We need a four-axis palletizing robot arm with a bag gripper for small feed mills, fertiliser packers and cement depots. We sell through dealers, who install it in a fenced cell and fit other grippers later, so the tool flange must be ISO 9409-1-125-6-M10. Plan on 300 a year, at a middle price.

It must handle 60 kg in the gripper at 2,180 mm reach, turn through at least 300° and stack 400 bags an hour, each landing within 3 mm of its programmed place. Bags are dusty paper or woven plastic, up to 400 mm wide and 120 to 160 mm thick. They arrive on rollers 450 mm long at 82 mm centres, with 22 mm gaps and 150 mm free below the roller tops, beside the rollers too. A bag must not fall if current or air fails, and someone trapped must be able to free the arm with the drives off. Sites have three-phase 380 V and 6 bar air. Protection is IP54.

Dealers unload with an ordinary fork truck: forks 125 by 45 mm, opening to 1 m over their outsides. Keep the whole machine under 800 kg and under 1.7 m high when folded. We're a small machine builder working with a local foundry. We can't grind gear teeth, we won't pay for steel moulds or dies at this volume, and two fitters build each robot, so nothing should need special skill to align.

## Design

**What the brief asks of the arm**

The worst static case is 60 kg at full reach. The wrist weighs about 22 kg and the flange with gripper 44 kg, so 126 kg hangs at the end. Dust, loss of air and fork-truck handling shape the rest.

**1. Keep the flange level with links**

A driven wrist pin would need a fifth motor, reducer and brake. It would hold 126 × 9.81 × 0.23 m = 284 N·m and pass that moment back to the elbow. The elbow already needs an estimated 1,430 N·m, so even without the upper link's weight it would exceed its 1,600 N·m rating.

Two parallelograms sharing one bell crank carry the moment to the turntable instead. The crank arms are 375 and 345 mm. The controller stops the forearm 10° above level, where the upper link still has 345 × sin 16° = 95 mm of leverage and carries 284 / 0.095 = 3.0 kN. Each link pivot has a 35 mm pin in two 32007 tapered roller bearings.

**2. Put the elbow drive at the elbow**

A motor at the shoulder with a push rod would relieve the shoulder of 47 kg × 9.81 × 0.75 m = 350 N·m. It would also add a rod, a crank and more bearings beside the levelling links. By the estimates below the shoulder can just carry the direct drive, so I take it, without a balancer.

The arms are 810 and 1,010 mm long. With the lower arm 22° above level and the forearm 11.5° below, reach is 215 + 751 + 990 + 230 = 2,186 mm.

**3. Size the four axes**

| Axis | Ratio | Rated, N·m | Speed |
|---|---:|---:|---:|
| Waist | 138 | 1,900 | 125°/s |
| Shoulder | 162 | 3,600 | 110°/s |
| Elbow | 145.6 | 1,600 | 120°/s |
| Flange | 81 | 200 | 290°/s |

- **Shoulder:** the levelled hand loads it through the wrist pin, so the end weight gives 126 × 9.81 × 1.74 m = 2,150 N·m. Arms, links and elbow drive bring my estimate to 3,390.
- **Elbow:** the end weight gives 126 × 9.81 × 1.01 m = 1,250 N·m with the forearm level. The forearm and upper link bring it to about 1,430.
- **Shoulder joint:** sixteen M16 screws on a 172 mm circle grip by friction. At 110 kN each they hold 16 × 110 × 0.15 × 0.086 = 23 kN·m, against a 9 kN·m peak.

Bought cycloidal reducers bring their own main bearings. Every motor has a brake and a multi-turn encoder.

**4. Leave the waist open for cables**

A motor on the waist axis would force the leads round the outside through 330° of turn. I set it 180 mm off the axis instead, with a 29-tooth pinion driving a 115-tooth gear. Five leads of 8 to 26 mm then rise through a 62 mm bore.

We can't grind flanks. The gear is therefore hobbed last, from steel already heat treated, and the pinion is case hardened after hobbing. Each is thinned by 0.08 mm. Together that is 0.16 / 143.75 / 34.86 × 2,186 = 0.07 mm at full reach, which a bag never notices.

**5. Iron near the floor, aluminium beyond the elbow**

At 300 a year sand patterns pay, and steel dies are ruled out. Base, turntable, lower arm, crank and links are ductile iron. The hollow lower arm has 9 mm walls.

The forearm is A356-T6 with 11 mm walls, and its casting weighs about 21 kg. The same shape in iron would add some 35 kg. With its centre at least 1 m from the shoulder at full reach, that is 340 N·m more, or 3,730 against a rating of 3,600. The wrist housing is aluminium too.

Castings mostly have 1.5° draft and 3 mm of stock on machined faces. At shoulder, elbow and wrist the motor spigot is bored in line with its reducer seat. The waist motor also drops into a bored seat, so the fitters align no motor.

**6. Carry the bag from below**

Suction could lift 60 kg, but dusty woven sacks leak and a stopped pump drops the bag. I use two swinging jaws with eight 14 mm tines each, at 82 mm pitch, which pass through the 22 mm roller gaps.

With the load at mid-tine, bag and presser open a jaw with 86 N·m at rest and an estimated 159 in a full swing. Bags bear nearer the tips, so the swing is to be tested. A 400 mm bag bears about 155 mm from the jaw's shaft, not 115, which asks 159 × 155 / 115 = 214 N·m. A 63 mm cylinder gives only 1,870 N × 0.101 m = 189 N·m at 6 bar and can drop such a bag. Each jaw therefore has an 80 mm cylinder, which holds 2,760 N × 0.101 m = 279 N·m even at 5.5 bar, the least at which the arm moves. These cylinders are 95 mm square, so the gripper's plate is 470 mm long and the jaws' shafts hang 164 mm below the flange. Two rubber-faced pressers, each bearing with about 450 N, resist sliding lengthwise. At an assumed friction of 0.6 on rubber and 0.3 on the tines, a 60 kg bag is held with 0.6 × 900 + 0.3 × 1,490 = 990 N, against 790 N in the hardest braking. If dusty bags slip in the test, braking must be eased.

The jaw valve has a spring return and the presser valve a detent. With an inlet check valve, both keep their hold if current or air fails.

**7. Stops that give way**

- **Waist:** a 32 mm pin is met at 171° each way, outside the ±165° range.
- **Shoulder:** two polyurethane blocks.
- **Elbow:** a buffer limits folding, and a second pin limits raising.

Both pins bend in a full-speed blow and are then renewed. Each has an M10 thread for a puller.

**8. Cables, air and dust**

- The waist leads lie in a loose loop under the deck and twist over about 1.3 m, or 165 / 1.3 = 127° per metre.
- The harness for the outer axes bows out in free loops at shoulder and elbow. From the crank on it runs in a conduit that slides in its first clamp.
- Clamps are split and the waist bush is slit, so the harness goes in with its plugs on.
- A spiral lead of four turns takes the flange's ±360°.
- Foam gaskets, O-rings and lip seals keep dust out. A board behind a hatch in the base holds the encoder battery. The brake-release buttons sit outside in the connector panel, sealed, because nobody should have to unscrew a hatch to free a person. They work only together with an enable button.

**Making**

- Sand castings: base, turntable, arms, crank, links, wrist housing, bracket and lug.
- Turned steel: pins, shafts, caps and tines.
- Laser-cut plate: gripper plates, covers and pocket soles.
- Bought: motors, reducers, bearings, seals, cylinders, valves, clamps and connectors.

**Assembly**

1. Screw the fork pockets to the base and press in the stop pin.
2. Join gear, waist reducer and turntable, lower them on the base and bolt from below.
3. Fit the cable tube, then the shoulder reducer, its motor and the lower arm.
4. Build the forearm on the bench, then bolt it on with the stub shaft.
5. Add the crank, push the wrist shaft through the forearm's hub, and fit bracket and links.
6. Lower the waist motor into mesh.
7. Fit the fold stop, clamps, harness, connector panel and bottom cover.
8. Add the gripper and set the zeros with 8 mm pins.

**Service**

- Each reducer has a grease inlet and outlet at opposite ends, so fresh grease passes through it.
- Pivot caps carry nipples.
- The hatch comes off with two screws.

**Check against the brief**

- **60 kg at 2,180 mm:** the reach is met, at 2,186 mm. Under the load the shoulder has 6% in hand and the elbow 12%. That is little on estimated weights, so the load isn't shown yet: hand, arms and links must be weighed first, and lightened if too heavy; heating in continuous duty is to be tested.
- **300° of turn:** met, 330°.
- **400 bags an hour:** to be tested. That allows 9 s a cycle, and a quarter turn takes 0.72 s plus ramps. The jaws take up to 0.9 s to reach 5.5 bar.
- **Within 3 mm:** to be tested, and doubtful. Arm flex and the bag's fall from the tines will both outweigh the gears. If bags land too far out, one row of longer tines must replace the swinging jaws and draw out level past a stop, toward the side where no bag lies yet, at the price of a wider gripper, whose weight and room beside the rollers must be checked first.
- **Bag size:** met. Shut, the jaws leave room for 450 mm wide and 185 mm thick, and for about 175 mm under their cylinders. The pressers reach down to 100 mm.
- **Rollers:** met. As the tines open, their tips reach about 130 mm below the bag, within the 150 mm free. The rails that carry them dip 19 mm below the roller tops, but shut 490 mm apart, clear of the 450 mm rollers.
- **Tool flange, 380 V and 6 bar:** met.
- **Holding without air or current:** provided for; leakage over time is to be tested.
- **Freeing the arm by hand:** partly met. The buttons run on a 24 V feed that the stop relay doesn't cut, and a helper reaches them from outside the base. A power cut kills that feed, so the cabinet must buffer it. But without a balancer the arm sinks when its shoulder or elbow brake opens, so it must be held up. Every robot therefore needs a wheeled hand crane, not yet chosen or modelled, which must reach the arm wherever it stops and take its weight before either brake opens. At full reach a strap at the wrist carries 3,390 / (9.81 × 1.74) = 200 kg; the crane must lift 500 kg to 2 m. Someone trapped alone, away from the base, still can't free himself. This stays open: it takes a balancer and buttons within his reach, unless the buyer, whom we have still to ask, settles for a helper.
- **IP54:** to be tested. The side cover over the base's drain hole has no gasket in the model and needs one first.
- **Under 800 kg:** met by estimate. The pieces add up to about 685 kg, which the specification states; the first robot is to be weighed.
- **Under 1.7 m folded:** met, about 1.48 m to the top of the conduit.
- **Forks:** met in size, missed in strength. The openings are 152 by 52 mm, and forks set 970 to 985 mm over their outsides pass through them clear of the base. But a quarter of the weight, 1,680 N, lifts each pocket up to 47.5 mm outside its screws and bends the 4 mm sole to 1,680 × 47.5 / (110 × 4² / 6) = 272 MPa. S235 yields at 235, so the soles must be thicker, with a margin for jolts.
- **Price:** not costed.
- **Two fitters, no special skill:** partly met. Spigots, dowels and pins place the parts, but the wrist sleeve is faced to the measured bearings to set their preload; a bearing set with a matched sleeve must replace that.

**Trade-offs I accept**

- Bags fall up to 130 mm as the tines open. The highest surface the robot can set a bag on is therefore about 0.9 m above its own floor; taller stacks need a plinth.
- With the lower arm fully forward, the controller stops the forearm at 113° below level, and the folding buffer comes only 23° later.
- After a full-speed blow on either stop pin, its bore must be inspected as well.

No cell starts work without its crane. Whether the tines change depends on the landing test; the model below has the swinging jaws.

design.py (build123d, millimetres) builds the pieces and their assembly, and ends with product, the parts list, where each made piece names the folder of its shop programs. Its other words: bodies: what moves as one, the first standing still; joins: how the copies of a body hold; joints: a tree, each at 0 in the pose drawn; loops: pins that close a linkage; couples: gears, screws, belts and cables; cables: drawn only; order: each copy with the way it comes from, and how far; show: about six seconds of the product at work; stands: false if it is held, hung or bolted down; mounted: what a wall, door or bench holds; yearly: how many are made in a year; spec: the ratings, loads, sizes and flows of such a product; drives: what moves each axis; tools: tool points with their payload; unit: two parts of one bought reducer or screw. Part 1 of 6:

FILE: design.py
"""Four-axis palletizing robot: 60 kg, 2,180 mm, elbow-mounted drive, two levelling parallelograms, bag gripper."""
import math
from bisect import bisect
from functools import cache
from itertools import accumulate
from typing import NamedTuple

from build123d import *


# ---------------------------------------------------------------- skeleton
SHOULDER_X, SHOULDER_Z = 215, 475
LOWER_ARM, LOWER_ANGLE = 810, 134
FOREARM, FORE_ANGLE = 1010, -22.5
CRANK_REAR, CRANK_REAR_ANGLE = 375, 158
CRANK_FRONT, CRANK_FRONT_ANGLE = 345, 26
WRIST_OUT = 230  # wrist pin to axis 4

DRAFT, STOCK, LEAD = 1.5, 3, 0.8  # castings: draft, machining stock, lead-in of seats
PITCH = {3: 0.5, 4: 0.7, 5: 0.8, 6: 1, 8: 1.25, 10: 1.5, 12: 1.75, 16: 2}
CLEAR = {3: 3.4, 4: 4.5, 5: 5.5, 6: 6.6, 8: 9, 10: 11, 12: 13.5, 16: 17.5, 20: 22}
HEAD = {3: 5.5, 4: 7, 5: 8.5, 6: 10, 8: 13, 10: 16, 12: 18, 16: 24}
SLIP, REDUCER_SLIP = 0.04, 0.1  # come off spigots and sliding shafts
PRESS, PIN_PRESS, SEAL_PRESS = 0.03, 0.05, 0.3  # interference of bearing seats (n6, N7) and dowels, of larger pins and bushes, and of shaft seals
RING_SLIP, THIN_PRESS, MASTER_PIN = 0.02, 0.02, 8  # play of bearing rings that slide, interference of a thin ring, and the pin that sets each axis to zero


# ---------------------------------------------------------------- bought units
class Motor(NamedTuple):
    frame: float
    flange: float
    body: float
    length: float
    brake: float
    cap_d: float
    cap: float
    spigot: float
    pcd: float
    screw: int
    shaft_d: float
    shaft: float
    key: tuple
    end_screw: int
    plug_d: float


WAIST_MOTOR = Motor(180, 18, 166, 176, 58, 92, 22, 114.3, 200, 12, 35, 79, (10, 8, 56), 12, 28)
ARM_MOTOR = WAIST_MOTOR._replace(length=252, brake=70)
WRIST_MOTOR = Motor(80, 9, 78, 108, 38, 56, 18, 70, 90, 6, 19, 35, (6, 6, 22), 6, 18)
MOTOR_SPIGOT, POWER_BACK, ENCODER_BACK, SOCKET_HIGH = 3, 0.62, 20, 20


class Reducer(NamedTuple):
    """Lengths run from the motor's side: rear spigot, flange, front of the case, nose of the carrier."""
    flange_d: float
    body_d: float
    carrier_d: float
    rear: float
    flange: float
    front: float
    nose: float
    case_pcd: float
    case_n: int
    case_m: int
    out_pcd: float
    out_n: int
    out_m: int
    ratio: float

    @property
    def out(self):
        return self.flange + self.front + self.nose


WAIST_RV = Reducer(352, 300, 260, 22, 30, 38, 12, 328, 18, 12, 216, 12, 16, 34.86)  # RV-200C size
SHOULDER_RV = Reducer(300, 252, 220, 30, 30, 50, 15, 276, 24, 10, 172, 16, 16, 162)  # RV-380N size
ELBOW_RV = Reducer(238, 202, 172, 30, 26, 34, 12, 221, 16, 8, 136, 12, 12, 145.6)  # RV-160N size
WRIST_RV = Reducer(165, 133, 110, 22, 18, 16, 8, 151, 12, 6, 60, 8, 8, 81)  # RV-42N size
REGISTER, O_CORD, O_GROOVE, O_RECESS = 4, 2, (2.7, 1.5), 7
MOTOR_SEAL = {WAIST_MOTOR: 120, ARM_MOTOR: 120, WRIST_MOTOR: 74}  # bores of the O-rings under the motors' flanges
OUTPUT_SEAL = {WAIST_RV: 175, SHOULDER_RV: 103, ELBOW_RV: 103, WRIST_RV: 40}  # and of those inside the carriers' bolt circles
CASE_SEAL = {rv: rv.body_d + 2 for rv in OUTPUT_SEAL}  # and of those round the cases' spigots
GREASE_WAYS, GEAR_RECESS = {WAIST_RV: (152, 14), SHOULDER_RV: (80, 14), ELBOW_RV: (80, 14), WRIST_RV: (29, 5)}, 3  # circle and width of the ways along the three cranks, and the carriers' recess
PIVOT_BEARING, CRANK_BEARING, GEAR_BEARING = (35, 62, 18), (60, 95, 23), (90, 115, 13)  # 32007, 32012, 6818
PIVOT_SEAL, WRIST_SEAL, CRANK_SEAL, TUBE_SEAL = (42, 55, 7), (42, 62, 7), (70, 85, 8), (70, 90, 10)
PIVOT_NUT, CRANK_NUT = (30, 1.5, 45, 9.3, 7), (55, 2, 75, 14.2, 11)  # prevailing-torque nuts FU06 and FU11: thread, outside, whole height, body
BUFFER_D, BUFFER_H, BUFFER_STUD, BUFFER_PLATE = 63, 50, (10, 13), 6  # the fold stop's buffer, and the steel plates of the shoulder's
HARNESS_D, CONDUIT_D, SPIRAL_D, BUNDLE_D = 26, 34, 14, 55
AIR_HOSE, JAW_HOSE, PRESS_HOSE, DRAIN_HOSE, UNION_BORE = 10, 8, 6, 10, 7  # hoses have 1 mm walls
CLAMP_RISE, CLAMP_FLOOR, CLAMP_LONG, CLAMP_EAR, BUNDLE_RISE = 34, 8, 28, 8, 45

# ---------------------------------------------------------------- base
FOOT_X, FOOT_Y, FOOT_T, FOOT_PAD = 360, 390, 15, 18
SOLE, COUNTERSINK = 3, 9  # the bottom cover's thickness, and the seats of its ISO 10642 screws
SOLE_WINDOW = (110, 70, 536, 656)  # its windows under the solid feet: size and pitch
COLUMN_R, COLUMN_TOP, CONE_R, CONE_TOP, BASE_WALL = 226, 166, 292, 126, 10
DECK_UNDER, DECK_TOP, BASE_ROOF = 98, 120, 99  # the deck is thick enough to feed the column's foot
BAY_W, BAY_Y, BAY_TOP = 244, 358, 104
TUNNEL_W, TUNNEL_TOP = 344, 148
BOX_W, BOX_TOP, BOX_FRONT, BOX_BACK, BOX_LEAN, BOX_WALL = 430, 154, -352, -478, 10, 18
STOP_X, STOP_PAD, STOP_BOSS, STOP_SEAT = -326, 164, 66, 56
STOP_PIN, STOP_HEAD, STOP_BUSH = 32, (44, 6), (56, 52)
HUMP_TOP, HUMP_THREADS = 178, [(-390, 55), (-410, 5)]
MARK_POST, MARK_POST_TOP = (-381, -166), 214
BUNDLE_AT, LOOP_R, LOOP_BEND, LOOP_LOW = (-140, 112), 95, 75, 36  # the cables' clamp, and their loop in the base
POCKET, POCKET_X, POCKET_Y, POCKET_SOLE = (150, 160, 60, 4), 275, 418, 12
POCKET_SCREWS = [(-50, -98), (0, -98), (50, -98)]
POCKET_WINDOW = (114, 100)  # in the sole, under the tube
PLATE, PLATE_V, WINDOW = (416, 146, 5), 78, (372, 102)
PLATE_GASKET, HATCH_GASKET, INLET_GASKET, CABLE_BUSH, SLEEVE_D = (5, 3.5), (3, 2), (3, 2), (10, 8), 8  # thickness free, and squeezed down to the distance sleeves
HATCH, HATCH_AT, HATCH_PITCH, HATCH_WINDOW = (156, 54, 2), (108, 22), 140, (112, 38)
BOARD, BOARD_AT, BOARD_PITCH, BOARD_GAP = (150, 70, 1.6), (100, 10), (140, 60), 25
CELL_AT, BOARD_PLUGS = (-16, 21), [(-75, 13), (-75, -13), (75, 0)]  # supply, brakes, encoder battery
BRAKE_PEGS = [(BOARD_PLUGS[1][0] + 5, BOARD_PLUGS[1][1] + way * 5.35) for way in (-1, 1)]  # of the brakes' header, Micro-Fit 43650-0600
INLET, INLET_AT, INLET_PITCH, INLET_WINDOW = (132, 90, 44), (-112, -4), (118, 70), (100, 62)
UNIONS, VENT_AT, EARTH_AT, EARTH_WASHER, EARTH_LUG = [(22, -40), (48, -40)], (-12, 36), (-12, -30), 0.6, (0.8, 12, 14)
BUTTON, BUTTONS = (16, 19, 30), [(72 + 24 * k, -39) for k in range(5)]  # brake release: thread, bezel and depth; enable, then axes 1 to 4, below the board
RATING, RATING_AT = (84, 44, 1), (-246, 98)
SIDE_COVER, SIDE_COVER_AT = (22, 68, 2), (-380, 64)
DRAIN_ANGLE, DRAIN_ELBOW = 210, (12, 15, 22)  # the waist's grease outlet; its fitting's thread, height and reach


# ---------------------------------------------------------------- turntable
class Stop(NamedTuple):
    """A buffer of the shoulder: the joint's angle when its dog meets it, the direction of that face from the axis, the way the arm runs, its size and its middle across the robot."""
    met: float
    bearing: float
    way: int
    size: tuple
    y: float


FORWARD_STOP, REAR_STOP, STOP_R = Stop(115, -42, 1, (60, 120, 80), 7), Stop(-1, 232, -1, (60, 80, 25), 24), 185
WAIST_SEAT = DECK_TOP + WAIST_RV.out
TABLE_R, TABLE_TOP_R, TABLE_TOP, TABLE_UNDER, TABLE_PARTING = 297, 285, 283, 269, 246
SKIRT_R, SKIRT_BOTTOM, RIM_BOTTOM = 231, 170, 224
DOG_W, DOG_BOTTOM, WAIST_MASTER = 48, 184, (258, 215)
DECK_BOSSES, DECK_BOSS = [(-175, -87), (-159, -112)], (22, 8)
SHOULDER_MASTER, HARNESS_POST = (176, 224), (-10, 125)  # the shoulder's zero pin, and the clamp at which the harness' loop starts
SKIRT_RELIEFS = [(22, 154), (197, 233), (273, 305)]  # the skirt is thin where no lug, tower, pedestal or cheek stands over it
MODULE, GEAR_TEETH, PINION_TEETH, BACKLASH, GEAR_FACE = 2.5, 115, 29, 0.08, 24
GEAR_Z, GEAR_BORE, GEAR_HUB, GEAR_PCD, GEAR_FLOAT = 226, 76, 40, 114, 1
PINION_ANGLE, WAIST_MOTOR_Z, PINION_WELL = 253, 348, 84
PINION_D, PINION_UNDER, PINION_CLEAR, WASHER = 54, 2, 6, (42, 6)
TUBE_D, TUBE_BORE, TUBE_TOP, TUBE_FLANGE, TUBE_PCD, TUBE_GROOVE, TUBE_O_RING = 70, 62, 290, (100, 6), 86, 11, 67
HUB_TOP, BUSH_RING, BUSH_PCD, BUSH_SLIT = TABLE_TOP + 9, (116, 82, 3), 100, 0.3
WAIST_LEADS = [(12, -6, -20), (8, -20, -6), (14, 13, -13), (8, -19, 9), (HARNESS_D, 6, 13)]  # diameter and place in the tube
LANES = (38, 8, 22, -4, -28)  # and their places across the inlet: waist power and encoder, shoulder power and encoder, harness
CHEEK_R, CHEEK_FACE, CHEEK_SEAT = 165, 135, 75  # depths toward the viewer, from the robot's middle plane
TOWER_X, TOWER_Y, TOWER_TOP, TOWER_BLEND = (-300, -116), (-36, 76), 482, 12
BRACKET_FLANGE, BRACKET_SCREWS = 14, [(x, y) for x in (-262, -140) for y in (-24, 50)]
BRACKET_DOWELS, DOWEL = [(-170, -24), (-232, 50)], (10, 24)  # a round dowel and a diamond pin
LUG_Y, LUG_W, LUG_BASE, LUG_SCREWS, LUG_PIN, LUG_GAP, ROLLER_D = 38, 76, 16, (330, 380, 430), (-88, 406), 38, 44
LUG_BLANKS, LUG_NOTCH = [(322, 24), (358, 54), (446, 26)], ((416, 120), (466, 22))  # blanking screws in the lug's near cheek, and the slope of that cheek's top

# ---------------------------------------------------------------- arms: x along the link, z toward the viewer
FOOT_R, FOOT_FACE, FOOT_FLOOR, FOOT_CLEAR = 150, -64, -46, 174
HEAD_R, HEAD_TOP, HEAD_FLOOR, LOWER_WALL = 136, 94, 4, 9
LOWER_ROWS = [(20, -138, 138, -58, 85, 6, 0), (130, -119, 119, -58, 85, 6, 0), (225, -97, 92, -58, 85, 6, 0), (360, -88, 75, -56, 85, 6, 0),
              (560, -88, 88, -48, 85, 6, 0), (680, -99, 99, -28, 85, 6, 0), (795, -124, 124, -11, 85, 6, 0)]  # its back is waisted, to clear the bracket's eye through the buffer's stroke
LOWER_OVAL, HARNESS_OVALS = (500, 100, 60), [(320, 110, 54), (572, 110, 54)]  # the far ones
COLLAR_TOP, STRUT_AT, STRUT_ANGLE, STRUT, STRUT_PITCH = 100, (193, -53), -110, (115, 40, 60), 32  # the fold stop: to its buffer's seat, wide, deep
STRUT_TAIL, STRUT_TONGUE, STRUT_HEEL, STRUT_MITRE = 16, 20, 78, 42  # its heel and its seat lie square to the forearm's blow
HARNESS_BOSS = (222, 0, FOOT_FACE)
DISH_R, DISH_RIM, DISH_FLOOR, ELBOW_SEAT, FORE_PARTING, FORE_WALL = 150, 190, 168, 100, 116, 11
FORE_ROWS = [(20, -141, 141, 103, 187), (100, -127, 138, 103, 187), (180, -95, 131, 103, 187), (290, -66, 120, 102, 185), (400, -52, 109, 99, 177),
             (540, -44, 96, 87, 163), (700, -42, 73, 67, 147), (850, -43, 53, 48, 134), (950, -41, 42, 40, 129), (FOREARM, -37, 37, 38, 128)]
FORE_SLOTS = [(372, 44, 92, 30, 162), (520, 40, 104, 30, 130)]  # place, size, and the level at which each leaves the hollow
FOLD_PAD, RAISE_AT, RAISE_BOSS, RAISE_SEAT = (664, -46, 76), (345, 7), (60, 96), 70  # the pad that meets the fold stop; the raise stop's pin, its boss and face, and its depth
CLAMP_BOSSES, POST = [(182, 96, 190), (622, 30, 160)], (28, 80)
FORE_DATUMS = [(215, -55, 188, 88), (930, 0, 132, 94)]  # place, top and depth; they locate the casting in both set-ups, and the first takes the elbow's zero pin
HUB_R, HUB_FAR, HUB_NEAR, HUB_WAY, HUB_LIP = 48, 20, 226, 50, 8
DISH_PORT = (101, 8)  # the elbow's grease outlet: its distance from the axis, and its lean, at which a drill still starts on the motor's face
CRANK_PARTING, CRANK_WEB, CRANK_HUB, CRANK_HUB_R, CRANK_LIP = -116, (-138, -106), (-140, -68), 68, 12
CARRIER, CARRIER_AT, CARRIER_PITCH, CONDUIT_ANGLE = (118, 44, 8), (226, 126), 26, 102
STUB_FLANGE, STUB_SPIGOT, CRANK_CAP_PCD, CRANK_CAP_T = (164, 16), (60, 6), 114, 12
STUB_PORT, STUB_SEAL, GREASE_WAY = 48, 73, 8  # the elbow's grease inlet on the stub's neck, and the O-ring under its flange
EYE_R, EYE, EYE_LIP, EYE_GAP, BOSS, LINK_FACE, BRACKET_FACE = 46, 52, 10, 3, 53, -42, 13
SEAL_LIP = 2  # an eye's seal goes in from the bearings' side and stops on it
CAP_T, CAP_PCD, CAP_SPIGOT, PIN_HEAD = 8, 75, 6, (44, 5)
PIN_SOCKET, PIN_PILOT = (14, 10), (14.5, 13)  # a hexagon key holds the pin while its nut is tightened
REAR_BOW, REAR_SECTION, UPPER_SECTION, LINK_WEB = 90, (72, 36), (48, 30), 12
WRIST_R, WRIST_TOP, WRIST_SKIRT, WRIST_MOTOR_Z, WRIST_SEAT = 100, 8, -119, -11, -60
WRIST_LUG, SHAFT_FLANGE, SHAFT_PCD, SHAFT_SEAT = (-15, 30), (76, 10), 58, (36, 44)  # the upper link passes 5 over the flange's screws
WRIST_PAD, WRIST_MASTER, SPIRAL_TURNS, SPIRAL_PITCH = (103, -25), (240, -110), 4, SPIRAL_D + 0.5
TOOL_D, TOOL_T, TOOL_PCD, TOOL_PILOT = 160, 29, 125, (80, 8)  # ISO 9409-1-125-6-M10


# ---------------------------------------------------------------- gripper
class Ram(NamedTuple):
    """An air cylinder. start and length: of its barrel, from the rear eye. eye: how far that lies beyond the gripper's middle. lever: the rod's pin, outward and up from the jaw's shaft."""
    bore: float
    stroke: float
    rod: float
    size: float
    start: float
    length: float
    piston: float
    eye: float
    lever: tuple

    @property
    def line(self):
        return Vector(0, -JAW_Y - self.lever[0] - self.eye, JAW_Z + self.lever[1] - EYE_Z)

    @property
    def piston_out(self):
        return self.start + (self.length + self.stroke + self.piston) / 2


GRIP_PLATE, END_H, END_EAR, END_SCREWS, END_DOWELS, END_DOWEL = (470, 230, 15), 112, 24, (-85, 0, 85), (-42, 42), (6, 24)
JAW_Y, JAW_Z, JAW_SHAFT, JAW_SEAT, ARM_X, ARM_EDGES = 255, -164, (25, 20), 8, 182, (10, 46)
RAIL, RAIL_TOP, RAIL_SCREWS, TINE, TINE_PITCH, TINE_Z = (620, 20, 90), -62, (-78, -118), (14, 210, 12, 19.5), 82, -140
JAW_RAM, PRESS_RAM = Ram(80, 100, 20, 95, 32, 170, 22, 75, (26, 102)), Ram(40, 50, 12, 52, 20, 96, 16, -16, (25, 90))
EYE_Z, CLEVIS, ROD_FORK, PIN_BUSH, PORT_ELBOW = -74, (50, 30, 16), 30, (10, 12), (14, 22)  # the last: width of the front port's elbow, and its height over the cylinder's axis
PRESS_X, PRESS_REACH, PRESS_PAD, PRESS_SCREWS, PRESS_BUSH = 92, (62, 118, 160), (120, 80, 4), (72, 108), (25.06, 30, 38, 2)  # the pressers; reaches run inward from the jaw's shaft
BUSH, VALVE, VALVE_X, VALVE_SCREWS = (20, 24, 32, 2), (44, 120, 44), 103, (-16, 64)
GRIP_BORE, GRIP_RECESS, CLIP_Y, CLIP = 60, 6, -90, (20, 12, 16, 2)  # the clip: outside, width, reach and thickness of its tab
REED_LOOP = (-70, -68, 21)  # a switch lead's slack under the plate: centre and radius

UP, DOWN, NEAR, FAR, FORE, AFT = (0, 0, 1), (0, 0, -1), (0, -1, 0), (0, 1, 0), (1, 0, 0), (-1, 0, 0)
ON, UNDER = (Align.CENTER, Align.CENTER, Align.MIN), (Align.CENTER, Align.CENTER, Align.MAX)
FLIP = Rot(180, 0, 0)
SLOPE = math.tan(math.radians(DRAFT))


# ---------------------------------------------------------------- places
def polar(r, angle, centre=(0, 0)):
    return centre[0] + r * math.cos(math.radians(angle)), centre[1] + r * math.sin(math.radians(angle))


def ring(pcd, count, z, start=0, centre=(0, 0)):
    return [(*polar(pcd / 2, start + 360 * k / count, centre), z) for k in range(count)]


def grid(wide, high, z, centre=(0, 0)):
    return [(centre[0] + i * wide / 2, centre[1] + j * high / 2, z) for i in (-1, 1) for j in (-1, 1)]


def side(point, angle=0):
    """The frame of a link in the arm's plane: x along the link, z toward the viewer."""
    c, s = polar(1, angle)
    return Plane((point[0], 0, point[1]), (c, 0, s), NEAR)


def moved(plane, points):
    return [tuple(plane.from_local_coords(p)) for p in points]


SHOULDER = (SHOULDER_X, SHOULDER_Z)
ELBOW = polar(LOWER_ARM, LOWER_ANGLE, SHOULDER)
WRIST = polar(FOREARM, FORE_ANGLE, ELBOW)
REAR_TIP, FRONT_TIP = polar(CRANK_REAR, CRANK_REAR_ANGLE), polar(CRANK_FRONT, CRANK_FRONT_ANGLE)
BRACKET_PIN = polar(CRANK_REAR, CRANK_REAR_ANGLE, SHOULDER)
PINION_AT = polar(MODULE * (GEAR_TEETH + PINION_TEETH) / 2, PINION_ANGLE)
BOSS_FACE = LINK_FACE - EYE - EYE_GAP
CHEEK = side(SHOULDER)
BOX_FACE = Plane((BOX_BACK, 0, 0), NEAR, (-math.cos(math.radians(BOX_LEAN)), 0, math.sin(math.radians(BOX_LEAN))))
PANEL = Plane(BOX_FACE.from_local_coords((0, PLATE_V, 0)), NEAR, BOX_FACE.z_dir)


def wall_face(width, at):
    """A place on the drafted near wall of the base."""
    return Plane((at[0], -width / 2 + (at[1] + STOCK - SOLE) * SLOPE, at[1]), FORE, (0, -1, SLOPE))


# ---------------------------------------------------------------- machined features
class Holes(NamedTuple):
    """kind: drill, countersunk, blind, ream, blind ream, tap (blind, drilled three pitches deeper) or tap through. sunk: counterbore. over: metal that may stand above the points."""
    name: str
    points: list
    into: tuple
    d: float
    depth: float
    kind: str = "drill"
    sunk: tuple = (0, 0)
    over: float = 0

    def solids(self):
        steps = [(self.d, self.depth)] + [self.sunk] * bool(self.sunk[0])
        steps += [(self.d - PITCH[self.d], self.depth + 3 * PITCH[self.d])] if self.kind == "tap" else []
        way = Vector(self.into)
        cones = [Solid.make_cone(COUNTERSINK / 2, 0, COUNTERSINK / 2, Plane(p, z_dir=way)) for p in self.points if self.kind == "countersunk"]
        return [Solid.make_cylinder(d / 2, deep + self.over, Plane(Vector(p) - way * self.over, z_dir=way)) for p in self.points for d, deep in steps] + cones

    def heads(self, frame=Location(), lift=0):
        """Where the screws' heads bear."""
        way = Vector(self.into)
        return [frame * Plane(Vector(p) + way * (self.sunk[1] - lift), z_dir=-way).location for p in self.points]


class Seat(NamedTuple):
    """A round face or bore, cut from its floor outward. A fit has a lead-in at its mouth."""
    name: str
    at: tuple
    out: tuple
    d: float
    height: float
    fit: bool = False

    def solids(self):
        plane = Plane(self.at, z_dir=self.out)
        mouth = [Solid.make_cone(self.d / 2 - 1, self.d / 2 + LEAD, LEAD + 1, plane.offset(self.height - LEAD - 1))] if self.fit else []
        return [Solid.make_cylinder(self.d / 2, self.height, plane), *mouth]


class Flat(NamedTuple):
    """A pad that is faced all over."""
    name: str
    at: tuple
    out: tuple
    along: tuple
    length: float
    width: float
    height: float = STOCK + 1

    def solids(self):
        plane = Plane(self.at, self.along, self.out)
        return [Solid.make_box(self.length, self.width, self.height, Plane(plane.from_local_coords((-self.length / 2, -self.width / 2, 0)), self.along, self.out))]


class Groove(NamedTuple):
    """The groove in a face for an O-ring of this bore."""
    name: str
    at: tuple
    out: tuple
    bore: float

    def solids(self):
        r, (wide, deep) = (self.bore + O_CORD) / 2, O_GROOVE
        return [lathe([(r - wide / 2, -deep), (r + wide / 2, -deep), (r + wide / 2, 0), (r - wide / 2, 0)]).moved(Plane(self.at, z_dir=self.out).location)]


def case_seat(name, rv, face, out, depth):
    """The bore for a reducer's case, with the recess for its O-ring at the mouth."""
    under = lambda deep: tuple(Vector(face) - Vector(out) * deep)
    return [Seat(f"{name} BORE", under(depth), out, rv.body_d, depth - O_GROOVE[1], True), Seat(f"{name} SEAL", under(O_GROOVE[1]), out, rv.body_d + O_RECESS, O_GROOVE[1])]


def machine(*features):
    if features:
        add([solid for feature in features for solid in feature.solids()], mode=Mode.SUBTRACT)


def named(features, name):
    return next(f for f in features if f.name == name)


# ---------------------------------------------------------------- sketches and bodies
def outline(points, plane=Plane.XY):
    """A polygon whose corners (x, y, radius) are rounded."""
    points = points if sum(a[0] * b[1] - a[1] * b[0] for a, b in zip(points, [*points[1:], points[0]])) > 0 else points[::-1]
    corners, edges, ends = [Vector(p[0], p[1]) for p in points], [], []
    for k, p in enumerate(points):
        here, r = corners[k], p[2] if len(p) > 2 else 0
        a, b = (corners[k - 1] - here).normalized(), (corners[(k + 1) % len(points)] - here).normalized()
        half = math.acos(max(-1, min(1, a.dot(b)))) / 2
        ends.append((here + a * (r / math.tan(half)), here + b * (r / math.tan(half))))
        edges.append(Edge.make_three_point_arc(ends[-1][0], here + (a + b).normalized() * (r / math.sin(half) - r), ends[-1][1]) if r else None)
    sides = [Edge.make_line(ends[k - 1][1], ends[k][0]) if (ends[k - 1][1] - ends[k][0]).length > 1e-6 else None for k in range(len(points))]
    return Face(Wire([e for pair in zip(sides, edges) for e in pair if e is not None])).moved(plane.location)


def pad(x0, x1, y0, y1, r=0):
    return outline([(x0, y0, r), (x1, y0, r), (x1, y1, r), (x0, y1, r)])


def centred(size, r, at=(0, 0)):
    return pad(at[0] - size[0] / 2, at[0] + size[0] / 2, at[1] - size[1] / 2, at[1] + size[1] / 2, r)


def oval(x, y, length, width, angle=0):
    return pad(-length / 2, length / 2, -width / 2, width / 2, width / 2).moved(Location((x, y, 0), angle))


def lathe(points, at=(0, 0)):
    """The body of revolution of a half section (r, z, radius)."""
    return Solid.revolve(outline(points, Plane.XZ), 360, Axis.Z).moved(Location((*at, 0)))


def drafted(face, start, end, edge=0, draft=DRAFT):
    """An outline that narrows from the level start to the level end, where its edge is rounded."""
    with BuildPart() as p:
        extrude(face, abs(end - start), taper=draft)
        if edge:
            fillet(p.faces().sort_by(Axis.Z)[-1].edges(), edge)
    return (p.solid() if end > start else p.solid().mirror(Plane.XY)).moved(Location((0, 0, start)))


def slab(face, low, parting, high, edge=4):
    return [drafted(face, parting, low, edge), drafted(face, parting, high, edge)]


def drum(r, low, parting, high, edge=4, at=(0, 0)):
    return lathe([(0, low), (r - (parting - low) * SLOPE, low, edge), (r, parting), (r - (high - parting) * SLOPE, high, edge), (0, high)], at)


def cup(r, mouth, floor, edge=4, at=(0, 0)):
    """A drafted round pocket or boss."""
    return lathe([(0, mouth), (r, mouth), (r - abs(mouth - floor) * SLOPE, floor, edge), (0, floor)], at)


def section(x, y0, y1, z0, z1, n, mid, slope):
    """A link's outline across x: n is how full it is, and both halves lean in from the parting mid."""
    y, half, edges = (y0 + y1) / 2, (y1 - y0) / 2, []
    for high in (z1 - mid, z0 - mid):
        lean = min(slope * abs(high), 0.6 * half)
        turns = [k * math.pi / 400 for k in range(401)]
        rise = [abs(math.sin(t)) ** (2 / n) if 0 < k < 400 else 0 for k, t in enumerate(turns)]
        fine = [Vector(x, y + (half - lean * r) * math.copysign(abs(math.cos(t)) ** (2 / n), math.cos(t)), mid + high * r) for t, r in zip(turns, rise)]
        run = [0, *accumulate((b - a).length for a, b in zip(fine, fine[1:]))]
        spots = [(bisect(run, s := run[-1] * k / 16) - 1, s) for k in range(1, 16)]
        points = [fine[0], *(fine[i] + (fine[i + 1] - fine[i]) * ((s - run[i]) / (run[i + 1] - run[i])) for i, s in spots), fine[-1]]
        ways = [Vector(0, -lean, way * high).normalized() * (run[-1] / 16) for way in (1, -1)]
        edges.append(Edge.make_spline(points, ways, parameters=list(range(17)), scale=False))
    return Wire(edges)


def beam(rows, wall=0, count=18):
    """A smooth beam along x through rows (x, y0, y1, z0, z1, n, mid); with wall, the room inside it."""
    rows = [(x, y0 + wall, y1 - wall, z0 + wall, z1 - wall, n, mid) for x, y0, y1, z0, z1, n, mid in rows]
    steps = [b[0] - a[0] for a, b in zip(rows, rows[1:])]
    rates = [[(v - u) / h for u, v in zip(a, b)] for a, b, h in zip(rows, rows[1:], steps)]
    slopes = [rates[0], *([2 * p * q / (p + q) if p * q > 0 else 0 for p, q in zip(a, b)] for a, b in zip(rates, rates[1:])), rates[-1]]
    wires = []
    for i in range(count):
        x = rows[0][0] + i * sum(steps) / (count - 1)
        k = min(bisect([r[0] for r in rows], x) - 1, len(steps) - 1)
        t, h = (x - rows[k][0]) / steps[k], steps[k]
        row = [(1 + 2 * t) * (1 - t) ** 2 * a + t * (1 - t) ** 2 * h * p + t * t * (3 - 2 * t) * b + t * t * (t - 1) * h * q for a, b, p, q in zip(rows[k], rows[k + 1], slopes[k], slopes[k + 1])]
        wires.append(section(*row, 1.2 * SLOPE))
    return Solid.make_loft(wires)


def eye_cuts(at, face):
    """A pivot's bearing housing: two faces, the bore for two 32007 bearings, the seal's bore and the cap's threads."""
    return [Seat("EYE FACE", (*at, face), UP, 2 * EYE_R + 2, STOCK + 1),
            Seat("BEARING BORE", (*at, face - EYE + EYE_LIP), UP, PIVOT_BEARING[1] - PRESS, EYE - EYE_LIP, True),
            Seat("SEAL BORE", (*at, face - EYE + SEAL_LIP), UP, PIVOT_SEAL[1], EYE_LIP - SEAL_LIP, True),
            Holes("CAP THREADS", ring(CAP_PCD, 4, face, 45, at), DOWN, 5, 11, "tap"),
            Seat("EYE BACK", (*at, face - EYE), DOWN, 2 * EYE_R + 2, STOCK + 1)]


def eye_core(at, face):
    return Solid.make_cylinder(PIVOT_SEAL[1] / 2 - STOCK, EYE + 4 * STOCK, Plane((*at, face - EYE - 2 * STOCK)))


# ---------------------------------------------------------------- base
def behind_panel(inset):
    return Solid.make_box(600, 400, 200, Plane(BOX_FACE.from_local_coords((-300, -100, -inset)), NEAR, BOX_FACE.z_dir))


def foot_outline():
    quarter = [(BAY_W / 2 - 10, BAY_Y - 14, 20), (205, FOOT_Y, 30), (FOOT_X, FOOT_Y, 22)]
    half = [(-FOOT_X, FOOT_Y, 22), (-205, FOOT_Y, 30), (10 - BAY_W / 2, BAY_Y - 14, 20), *quarter]
    return outline([*half, *((x, -y, r) for x, y, r in half[::-1])])


@cache
def base_skin():
    sole, w = SOLE - STOCK, BASE_WALL
    with BuildPart() as box:
        add(drafted(pad(BOX_BACK - 20, BOX_FRONT, -BOX_W / 2, BOX_W / 2, 11), sole, BOX_TOP, 5))
        add(behind_panel(0), mode=Mode.SUBTRACT)
    with BuildPart() as bays:
        add(drafted(pad(-BAY_W / 2, BAY_W / 2, -BAY_Y, BAY_Y, 8), sole, CONE_TOP - 6))
        for way in (1, -1):
            split(bisect_by=Plane((0, way * BAY_Y, BAY_TOP), FORE, (0, way * 0.1, 1)), keep=Keep.BOTTOM)
        fillet(bays.edges().filter_by(lambda e: e.center().Z > BAY_TOP - 1 and (abs(e.center().X) > 1 or abs(e.center().Y) > BAY_Y - 9)), 5)
    with BuildPart() as p:
        add(drafted(foot_outline(), sole, FOOT_T, 3))
        add(lathe([(0, sole), (CONE_R + 8, sole), (COLUMN_R + 1, CONE_TOP, 30), (COLUMN_R, COLUMN_TOP + STOCK), (0, COLUMN_TOP + STOCK)]))
        add([bays.part, box.part, drafted(pad(BOX_FRONT - 20, -110, -TUNNEL_W / 2, TUNNEL_W / 2, 14), sole, TUNNEL_TOP, 8)])
        add(drafted(pad(BOX_FRONT - 8, BOX_FRONT + 16, -BOX_W / 2 - 4, BOX_W / 2 + 4, 9), sole, BOX_TOP + 6, 3))  # band round the box
        add([drafted(pad(x - 76, x + 76, y - 42, y + 42, 10), FOOT_T - 4, FOOT_PAD + STOCK) for x, y, _ in grid(2 * POCKET_X, 2 * FOOT_Y - 94, 0)])
        add(cup(STOP_BOSS / 2, TUNNEL_TOP - 4, STOP_PAD + STOCK, 0, (STOP_X, 0)))
        add([drafted(centred((30, 32), 6, MARK_POST), BOX_TOP - 4, MARK_POST_TOP, 3), drafted(pad(-412, -362, -200, -140, 6), BOX_TOP - 5, 174, 4)])  # zero mark post
        add([drafted(pad(-438, -372, -128, -104, 7), BOX_TOP - 4, 188, 4), drafted(outline([(-440, -10, 20), (-372, -50, 20), (-372, 100, 20), (-440, 100, 20)]), BOX_TOP - 4, HUMP_TOP, 5, 25)])
        add(lathe([(0, DECK_TOP + REGISTER + STOCK), (146, DECK_TOP + REGISTER + STOCK), (150, DECK_TOP - 4), (COLUMN_R - w - 3, DECK_TOP - 4, 6),
                   (COLUMN_R - w - 1, COLUMN_TOP + STOCK), (0, COLUMN_TOP + STOCK)]), mode=Mode.SUBTRACT)  # the reducer's well
        add(cup(TUBE_D / 2 - STOCK, DECK_TOP + 10, DECK_UNDER - STOCK, 0), mode=Mode.SUBTRACT)
    return p.part


@cache
def base_room():  # connector box, tunnel, cable room and bays
    sole, w = SOLE - STOCK, BASE_WALL
    with BuildPart() as p:
        add(drafted(pad(BOX_BACK - 20, BOX_FRONT - w, w - BOX_W / 2, BOX_W / 2 - w, 10), sole, BOX_TOP - w, 5))
        add(behind_panel(BOX_WALL), mode=Mode.SUBTRACT)
        add(drafted(pad(BOX_FRONT - 40, -140, w - TUNNEL_W / 2, TUNNEL_W / 2 - w, 10), sole, DECK_UNDER - 6, 5))
        add(drafted(pad(BOX_FRONT - 42, -COLUMN_R - 2, w + 1 - TUNNEL_W / 2, TUNNEL_W / 2 - w - 1, 10), sole, TUNNEL_TOP - w, 5))
        add(lathe([(0, sole), (CONE_R - 4, sole), (COLUMN_R + 4, BASE_ROOF, 8), (134, BASE_ROOF), (130, DECK_UNDER - STOCK), (0, DECK_UNDER - STOCK)]))
        bay = drafted(pad(w - BAY_W / 2, BAY_W / 2 - w, COLUMN_R - 70, BAY_Y - w, 10), sole, BASE_ROOF - 2, 5)  # its roof thickens toward the deck, which feeds it
        add([bay, Rot(0, 0, 180) * bay])
        add([cup(STOP_BOSS / 2 + 2, BOX_TOP, STOP_PAD - STOP_SEAT - w, 6, (STOP_X, 0)), drafted(pad(STOP_X - 7, STOP_X + 7, -BOX_W / 2, BOX_W / 2), BOX_TOP, STOP_PAD - STOP_SEAT, 3)], mode=Mode.SUBTRACT)  # the stop pin's boss and rib
    return p.part


def base_window():
    return Solid.extrude(pad(-WINDOW[0] / 2, WINDOW[0] / 2, -WINDOW[1] / 2, WINDOW[1] / 2, 10).moved(PANEL.offset(1).location), -PANEL.z_dir * (BOX_WALL + 2))


PLATE_SCREWS = [(u, v, 0) for u in (-198, -66, 66, 198) for v in (-62, 62)]
RATING_FACE, SIDE_FACE = wall_face(TUNNEL_W, RATING_AT), wall_face(BOX_W, SIDE_COVER_AT)
RATING_SCREWS, SIDE_SCREWS = grid(RATING[0] - 10, RATING[1] - 10, 0), [(0, v, 0) for v in (-22, 22)]
POCKETS = [Location((i * POCKET_X, j * POCKET_Y, FOOT_PAD), 90 - 90 * j) for j in (-1, 1) for i in (-1, 1)]
BASE_CUTS = [
    Flat("SOLE", (-60, 0, SOLE), DOWN, FORE, 2 * FOOT_X + 140, 2 * FOOT_Y + 10),
    Holes("COVER THREADS", grid(464, 444, SOLE) + grid(270, 560, SOLE) + [(BOX_BACK + 10, y, SOLE) for y in (-140, 140)], UP, 4, 7, "tap"),
    Seat("SCREW FACE", (0, 0, DECK_UNDER), DOWN, 272, STOCK + 1),
    Holes("CARRIER SCREWS", ring(WAIST_RV.out_pcd, WAIST_RV.out_n, DECK_UNDER, 15), UP, CLEAR[WAIST_RV.out_m], DECK_TOP - DECK_UNDER + REGISTER + STOCK),
    Holes("TUBE THREADS", ring(TUBE_PCD, 4, DECK_UNDER, 45), UP, 5, 11, "tap"),
    Holes("EARTH THREAD", [(-66, 36, DECK_UNDER)], UP, 5, 11, "tap"),
    Holes("GREASE OUTLET", ring(GREASE_WAYS[WAIST_RV][0], 1, DECK_UNDER, DRAIN_ANGLE), UP, DRAIN_ELBOW[0], DECK_TOP - DECK_UNDER, "tap through"),
    Seat("TUBE BORE", (0, 0, DECK_TOP + 1), DOWN, TUBE_D, DECK_TOP - DECK_UNDER + 1, True),
    Seat("COLUMN RIM", (0, 0, COLUMN_TOP), UP, 2 * COLUMN_R + 4, STOCK + 1),
    Seat("DECK BOSS", (0, 0, DECK_TOP + REGISTER), UP, 300, STOCK + 1),
    Seat("CARRIER REGISTER", (0, 0, DECK_TOP), UP, WAIST_RV.carrier_d, REGISTER, True),
    Groove("CARRIER SEAL", (0, 0, DECK_TOP), UP, OUTPUT_SEAL[WAIST_RV]),
    Seat("STOP FACE", (STOP_X, 0, STOP_PAD), UP, STOP_BOSS + 2, STOCK + 1),
    Seat("STOP BORE", (STOP_X, 0, STOP_PAD - STOP_SEAT), UP, STOP_PIN, STOP_SEAT, True),
    Holes("ZERO PIN", [(*polar(*WAIST_MASTER), TUNNEL_TOP)], DOWN, MASTER_PIN, 12, "blind ream"),
    Holes("CLAMP THREAD", [(*BUNDLE_AT, BASE_ROOF)], UP, 8, DECK_TOP - 4 - BASE_ROOF, "tap through"),
    *[Flat("POCKET PAD", (x, y, FOOT_PAD), UP, FORE, 154, 86) for x, y, _ in grid(2 * POCKET_X, 2 * FOOT_Y - 94, 0)],
    Holes("POCKET THREADS", [p for place in POCKETS for p in moved(Plane(place), [(*s, 0) for s in POCKET_SCREWS])], DOWN, 12, FOOT_PAD - SOLE, "tap through"),
    Holes("ANCHORS", grid(630, 500, FOOT_T) + grid(340, 660, FOOT_T), DOWN, CLEAR[20], FOOT_T - SOLE, sunk=(40, 1), over=1),  # for M20
]
BASE_JIG = [
    Holes("PLATE THREADS", moved(PANEL, PLATE_SCREWS), tuple(-PANEL.z_dir), 5, 10, "tap"),
    Holes("RATING PLATE THREADS", moved(RATING_FACE, RATING_SCREWS), tuple(-RATING_FACE.z_dir), 3, 6, "tap"),
    Holes("SIDE COVER THREADS", moved(SIDE_FACE, SIDE_SCREWS), tuple(-SIDE_FACE.z_dir), 5, BASE_WALL + 1, "tap through"),
    Holes("DRAIN", moved(SIDE_FACE, [(0, 0, 0)]), tuple(-SIDE_FACE.z_dir), 12, BASE_WALL + 1),
    Holes("ACCESSORY THREADS", [(x, y, HUMP_TOP) for x, y in HUMP_THREADS], DOWN, 6, 10, "tap"),
]


def make_base():
    with BuildPart() as p:
        add(base_skin())
        add([base_room(), base_window()], mode=Mode.SUBTRACT)
        machine(*BASE_CUTS, *BASE_JIG)
    return p.part


# ---------------------------------------------------------------- turntable
GEAR_ROOM, BEARING_Z = GEAR_Z + GEAR_FACE + 4, GEAR_Z + GEAR_HUB - GEAR_BEARING[2]
BEARING_FLOOR = GEAR_Z + GEAR_HUB + GEAR_FLOAT
SEAL_TOP, MARK_TOP = GEAR_Z + GEAR_HUB + 6 + TUBE_SEAL[2], SHOULDER_Z + CHEEK_R + 7


def buffer_seat(stop):
    """x runs away from the shoulder's axis, z toward the dog."""
    (c, s), normal = polar(1, stop.bearing), stop.bearing + 90 * stop.way
    x, z = polar(-stop.size[2] - BUFFER_PLATE, normal, polar(STOP_R, stop.bearing, SHOULDER))
    return Plane((x, stop.y, z), (c, 0, s), (-stop.way * s, 0, stop.way * c))


def buffer_screws(stop, z=0):
    return [(0, way * stop.size[1] / 4, z) for way in (-1, 1)]


def buffer_lug(stop, foot):
    """The wedge behind a buffer's seat; foot: the corners by which it stands on the table."""
    seat = [(x, z) for x, _, z in moved(buffer_seat(stop), [(way * (stop.size[0] / 2 + 2), 0, 0) for way in (-1, 1)])]
    lower, upper = slab(centred((800, stop.size[1] + 6), 0, (0, stop.y)), RIM_BOTTOM, TABLE_PARTING, SHOULDER_Z, 0)
    with BuildPart() as p:
        extrude(outline([*seat, *foot], Plane.XZ), TABLE_R, both=True)
        add(lower + upper, mode=Mode.INTERSECT)
    return p.part


RIDGE = tuple(buffer_seat(FORWARD_STOP).from_local_coords((-FORWARD_STOP.size[0] / 2 - 2, 0, 0)))  # the top of the forward buffer's lug


@cache
def turntable_disc():
    hub_r, rim_r = WAIST_RV.flange_d / 2 + 4, TABLE_R - 13
    top = [(TUBE_D / 2 - 2, HUB_TOP), (58, HUB_TOP, 3), (62, TABLE_TOP), (TABLE_TOP_R, TABLE_TOP, 4), (TABLE_TOP_R + 1, 264, 4), (TABLE_R - 1, 258, 6), (TABLE_R, TABLE_PARTING)]
    under = chamfered([(TABLE_R - 1, RIM_BOTTOM + 8), (TABLE_R - 6, RIM_BOTTOM), (rim_r, RIM_BOTTOM, 1.5), (rim_r - 1, 251, 3), (rim_r - 10, 259, 3), (rim_r - 10, TABLE_UNDER, 4), (SKIRT_R + 12, TABLE_UNDER, 4), (SKIRT_R + 10, 204),
                       (SKIRT_R + 1, 196), (SKIRT_R, SKIRT_BOTTOM, 2), (SKIRT_R - 9, SKIRT_BOTTOM, 2), (SKIRT_R - 12, 262, 4), (hub_r + 2, 262, 4), (hub_r, WAIST_SEAT - STOCK),
                       (WAIST_RV.body_d / 2 - STOCK, WAIST_SEAT - STOCK), (WAIST_RV.body_d / 2 - STOCK - 2, TABLE_UNDER, 4), (72, TABLE_UNDER, 3), (70, BEARING_Z - STOCK),
                       (GEAR_BEARING[1] / 2 - STOCK, BEARING_Z - STOCK), (GEAR_BEARING[1] / 2 - STOCK - 0.5, BEARING_Z + 10), (TUBE_SEAL[1] / 2 - STOCK, BEARING_Z + 10),
                       (TUBE_SEAL[1] / 2 - STOCK - 0.5, SEAL_TOP - STOCK), (TUBE_D / 2 - 1.5, SEAL_TOP - STOCK)])
    with BuildPart() as p:
        add(lathe([*top, *under]))
        relief = outline([(hub_r + 2, 200), (SKIRT_R - 10, 200), (SKIRT_R + 1, 210, 4), (SKIRT_R + 1, TABLE_UNDER, 4), (hub_r + 2, TABLE_UNDER, 4)], Plane.XZ)
        add([Solid.revolve(relief, end - start, Axis.Z).rotate(Axis.Z, start) for start, end in SKIRT_RELIEFS], mode=Mode.SUBTRACT)
        add(cup(PINION_WELL / 2 + 10, TABLE_UNDER + 4, WAIST_SEAT - STOCK, 0, PINION_AT) - Solid.make_cylinder(WAIST_RV.body_d / 2, 400))
        add(slab(pad(TABLE_R - 15, -STOP_X + 22, -DOG_W / 2, DOG_W / 2, 6), DOG_BOTTOM, TABLE_PARTING, 262))  # dog of the waist stop
        add(drafted(pad(SKIRT_R - 3, TABLE_R - 6, 1 - DOG_W / 2, DOG_W / 2 - 1), TABLE_UNDER + 3, DOG_BOTTOM + 1))  # its rib to the skirt
        add(drafted(pad(hub_r - 4, SKIRT_R - 4, -15, 15), TABLE_UNDER, WAIST_SEAT + 4))  # and on to the hub
        add(drafted(pad(TABLE_TOP_R - 8, TABLE_TOP_R + 5, -6, 6, 2), 256, TABLE_TOP - 3, 1).rotate(Axis.Z, WAIST_MASTER[1]))  # zero mark pad
        add([cup(DECK_BOSS[0] / 2, TABLE_TOP - 2, TABLE_TOP + DECK_BOSS[1], 2, at) for at in (*DECK_BOSSES, HARNESS_POST)])
        add(buffer_lug(FORWARD_STOP, [(TABLE_R + 23, TABLE_PARTING), (TABLE_R - 18, RIM_BOTTOM + 4), (TABLE_R - 20, 252), (TABLE_R - 36, TABLE_UNDER + 2), (RIDGE[0] - 30, TABLE_UNDER + 2), (RIDGE[0] - 24, RIDGE[2])]))
        holder = Solid.make_cylinder(CHEEK_R + 5, 40, Plane((SHOULDER_X, REAR_STOP.y + 18, SHOULDER_Z), z_dir=FAR))
        add(buffer_lug(REAR_STOP, [(100, TABLE_TOP - 4), (210, TABLE_TOP - 4)]) - holder)  # one corner gives way to the holder of the cutter that faces the cheek
    return p.part


def tower_pocket(points, depth):
    return drafted(outline(points), -TOWER_Y[0], -TOWER_Y[0] - depth, 2, 2).moved(Plane.XZ.location)

@cache
def turntable_works():
    """What stands on the disc: shoulder cheek, motor pedestal and ribbed tower."""
    m = WAIST_MOTOR
    with BuildPart() as cheek:
        add(lathe([(m.spigot / 2 - STOCK, CHEEK_FACE + STOCK), (CHEEK_R - 2, CHEEK_FACE + STOCK, 6), (CHEEK_R, CHEEK_SEAT - STOCK), (SHOULDER_RV.body_d / 2 - STOCK, CHEEK_SEAT - STOCK),
                   (SHOULDER_RV.body_d / 2 - STOCK - 1, CHEEK_SEAT + SHOULDER_RV.rear - 1), (m.spigot / 2 - STOCK, CHEEK_SEAT + SHOULDER_RV.rear - 1)]))
        leg = outline([(-150, -40), (-158, TABLE_TOP - SHOULDER_Z - 8), (30, TABLE_TOP - SHOULDER_Z - 8), (46, TABLE_PARTING + 4 - SHOULDER_Z), (66, TABLE_PARTING + 4 - SHOULDER_Z, 10), (104, -120, 60), (152, -40)])
        add(drafted(leg, CHEEK_SEAT + 5, CHEEK_FACE - 7, 5) - Solid.make_cylinder(CHEEK_R - 12, 200))
        add(drafted(pad(CHEEK_R - 12, CHEEK_R + 9, -17, 17, 4), CHEEK_FACE - 34, CHEEK_FACE - 4, 2).rotate(Axis.Z, 44))  # zero mark pads
        add(drafted(pad(-26, 26, CHEEK_R - 12, MARK_TOP - SHOULDER_Z + STOCK, 2), CHEEK_FACE - 46, CHEEK_FACE - 4, 0, 0))
    with BuildPart() as p:
        add(cheek.part.moved(CHEEK.location))
        for x, reach in ((95, 235), (195, 190)):
            extrude(outline([(-CHEEK_FACE + 12, TABLE_TOP - 4), (-reach, TABLE_TOP - 4), (-reach + 8, TABLE_TOP + 5), (-CHEEK_FACE + 12, TABLE_TOP + 22)], Plane.YZ.offset(x - 7)), 14)
        add(lathe([(0, TABLE_TOP - 4), (70, TABLE_TOP - 4), (64, TABLE_TOP + 6, 8), (64, WAIST_MOTOR_Z - 30, 8), (78, WAIST_MOTOR_Z - 18), (0, WAIST_MOTOR_Z - 18)], PINION_AT))
        add(drafted(pad(-m.frame / 2, m.frame / 2 - 6, -m.frame / 2, m.frame / 2, 14).moved(Location(PINION_AT)), WAIST_MOTOR_Z + STOCK, WAIST_MOTOR_Z - 20, 3))
        extrude(outline([(PINION_AT[0] + x, z) for x, z in ((60, TABLE_TOP - 4), (72, TABLE_TOP - 4), (m.frame / 2 - 10, WAIST_MOTOR_Z - 18), (60, WAIST_MOTOR_Z - 18))], Plane.XZ.offset(-PINION_AT[1])), 12, both=True)  # web under the motor's pad
        add(drafted(pad(TOWER_X[0] + 1, TOWER_X[1], *TOWER_Y, 6), TABLE_TOP - 22, TOWER_TOP + STOCK, 0, 0))
        blend = [(TOWER_Y[0] - u, TABLE_TOP + v, *r) for u, v, *r in ((-2, -2), (TOWER_BLEND, -2), (TOWER_BLEND, 0), (0, 0, TOWER_BLEND), (0, TOWER_BLEND), (-2, TOWER_BLEND))]
        extrude(outline(blend, Plane.YZ.offset(TOWER_X[1] - 6)), TOWER_X[1] - TOWER_X[0] - 30, dir=AFT)
        add(drafted(pad(TOWER_X[0] - STOCK, TOWER_X[0] + 12, LUG_Y - LUG_W / 2, TOWER_Y[1] - 0.5, 1), 300, TOWER_TOP + STOCK, 0, 0))
        add([tower_pocket([(-288, 438, 5), (-258, 440, 5), (-251, 350, 5), (-288, 312, 5)], 32),
             tower_pocket([(-240, 440, 5), (-197, 441, 5), (-187, 390, 5), (-230, 358, 5)], 32),
             tower_pocket([(-180, 442, 5), (-122, 443, 5), (-174, 396, 5)], 60)], mode=Mode.SUBTRACT)
        add(drafted(pad(-258, TOWER_X[1] - 16, 300, 446, 12), -TOWER_Y[1], -TOWER_Y[0] - 50, 5, 3).moved(Plane.XZ.location), mode=Mode.SUBTRACT)
        add(drafted(outline([(-250, 308, 8), (-140, 308, 8), (-140, 400, 8), (-250, 326, 8)]), -TOWER_Y[0] - 51, -TOWER_Y[0] - 16, 3, 3).moved(Plane.XZ.location), mode=Mode.SUBTRACT)
    return p.part


def pinion_well():
    return Solid.make_cylinder(PINION_WELL / 2, 140, Plane((*PINION_AT, GEAR_Z - PINION_UNDER - PINION_CLEAR)))


@cache
def turntable_casting():
    with BuildPart() as p:
        add([turntable_disc(), turntable_works()])
        add(pinion_well(), mode=Mode.SUBTRACT)
    return p.part


WAIST_CASE_RING = ring(WAIST_RV.case_pcd, WAIST_RV.case_n, 0, PINION_ANGLE)[1:]  # none under the pinion
TURNTABLE_CUTS = [
    Seat("REDUCER FACE", (0, 0, WAIST_SEAT), DOWN, 2 * SKIRT_R - 26, STOCK + 1),
    *case_seat("REDUCER", WAIST_RV, (0, 0, WAIST_SEAT), DOWN, GEAR_ROOM - WAIST_SEAT),
    Seat("BEARING FACE", (0, 0, GEAR_ROOM), DOWN, 146, GEAR_ROOM - BEARING_Z + STOCK + 1),
    Seat("BEARING BORE", (0, 0, BEARING_FLOOR), DOWN, GEAR_BEARING[1] + RING_SLIP, BEARING_FLOOR - GEAR_ROOM, True),  # the outer ring floats
    Seat("RING RELIEF", (0, 0, BEARING_FLOOR + 2), DOWN, 106, 2),
    Seat("SEAL BORE", (0, 0, SEAL_TOP), DOWN, TUBE_SEAL[1], SEAL_TOP - BEARING_FLOOR - 2, True),
    Seat("TUBE WAY", (0, 0, SEAL_TOP - 1), UP, TUBE_D + 3, TABLE_TOP + 11 - SEAL_TOP),
    Holes("CASE THREADS", [(x, y, WAIST_SEAT) for x, y, _ in WAIST_CASE_RING], UP, WAIST_RV.case_m, 24, "tap"),
    Flat("MOTOR PAD", (PINION_AT[0] - 3, PINION_AT[1], WAIST_MOTOR_Z), UP, FORE, WAIST_MOTOR.frame - 4, WAIST_MOTOR.frame + 2),
    Seat("WAIST MOTOR SPIGOT", (*PINION_AT, WAIST_MOTOR_Z - 5), UP, WAIST_MOTOR.spigot, 5, True),
    Groove("WAIST MOTOR SEAL", (*PINION_AT, WAIST_MOTOR_Z), UP, MOTOR_SEAL[WAIST_MOTOR]),
    Holes("WAIST MOTOR THREADS", ring(WAIST_MOTOR.pcd, 4, WAIST_MOTOR_Z, 45, PINION_AT), DOWN, WAIST_MOTOR.screw, 20, "tap through"),
    Flat("ZERO MARK PAD", (SHOULDER_X, 25 - CHEEK_FACE, MARK_TOP), UP, FORE, 54, 44),
    Flat("TOWER TOP", (sum(TOWER_X) / 2 - 4, sum(TOWER_Y) / 2, TOWER_TOP), UP, FORE, 200, 116),
    Holes("BRACKET THREADS", [(x, y, TOWER_TOP) for x, y in BRACKET_SCREWS], DOWN, 12, 26, "tap"),
    Holes("BRACKET DOWELS", [(x, y, TOWER_TOP) for x, y in BRACKET_DOWELS], DOWN, DOWEL[0] - PRESS, DOWEL[1] / 2 + 2, "blind ream"),
    Flat("LUG PAD", (TOWER_X[0], LUG_Y, 392), AFT, UP, 190, LUG_W + 2),
    Holes("LUG THREADS", [(TOWER_X[0], LUG_Y, z) for z in LUG_SCREWS], FORE, 12, 22, "tap"),
    Seat("CHEEK FACE", (SHOULDER_X, -CHEEK_FACE, SHOULDER_Z), NEAR, 2 * CHEEK_R + 2, STOCK + 1),
    Seat("SHOULDER MOTOR SPIGOT", (SHOULDER_X, -CHEEK_SEAT - SHOULDER_RV.rear + 2, SHOULDER_Z), NEAR, ARM_MOTOR.spigot, CHEEK_FACE - CHEEK_SEAT - SHOULDER_RV.rear + 2, True),
    Groove("SHOULDER MOTOR SEAL", (SHOULDER_X, -CHEEK_FACE, SHOULDER_Z), NEAR, MOTOR_SEAL[ARM_MOTOR]),
    Holes("SHOULDER MOTOR THREADS", moved(CHEEK, ring(ARM_MOTOR.pcd, 4, CHEEK_FACE, 45)), FAR, ARM_MOTOR.screw, 20, "tap"),
    Holes("CASE SCREWS", moved(CHEEK, ring(SHOULDER_RV.case_pcd, SHOULDER_RV.case_n, CHEEK_FACE, 7.5)), FAR, CLEAR[SHOULDER_RV.case_m], CHEEK_FACE - CHEEK_SEAT + STOCK, sunk=(17.5, 12)),
    Holes("SHOULDER GREASE OUTLET", moved(CHEEK, ring(216, 1, CHEEK_FACE, 90)), FAR, 8, CHEEK_FACE - CHEEK_SEAT - SHOULDER_RV.rear + 2, "tap through"),
    Seat("CHEEK SEAT", (SHOULDER_X, -CHEEK_SEAT, SHOULDER_Z), FAR, SHOULDER_RV.flange_d + 4, STOCK + 1),
    *case_seat("CHEEK", SHOULDER_RV, (SHOULDER_X, -CHEEK_SEAT, SHOULDER_Z), FAR, SHOULDER_RV.rear + 2),
]
TURNTABLE_HOLES = Holes("DRAIN AND FIXTURE HOLES", [(*polar(258, angle), TABLE_TOP) for angle in range(22, 150, 18)], DOWN, CLEAR[6], TABLE_TOP - TABLE_UNDER + 2)
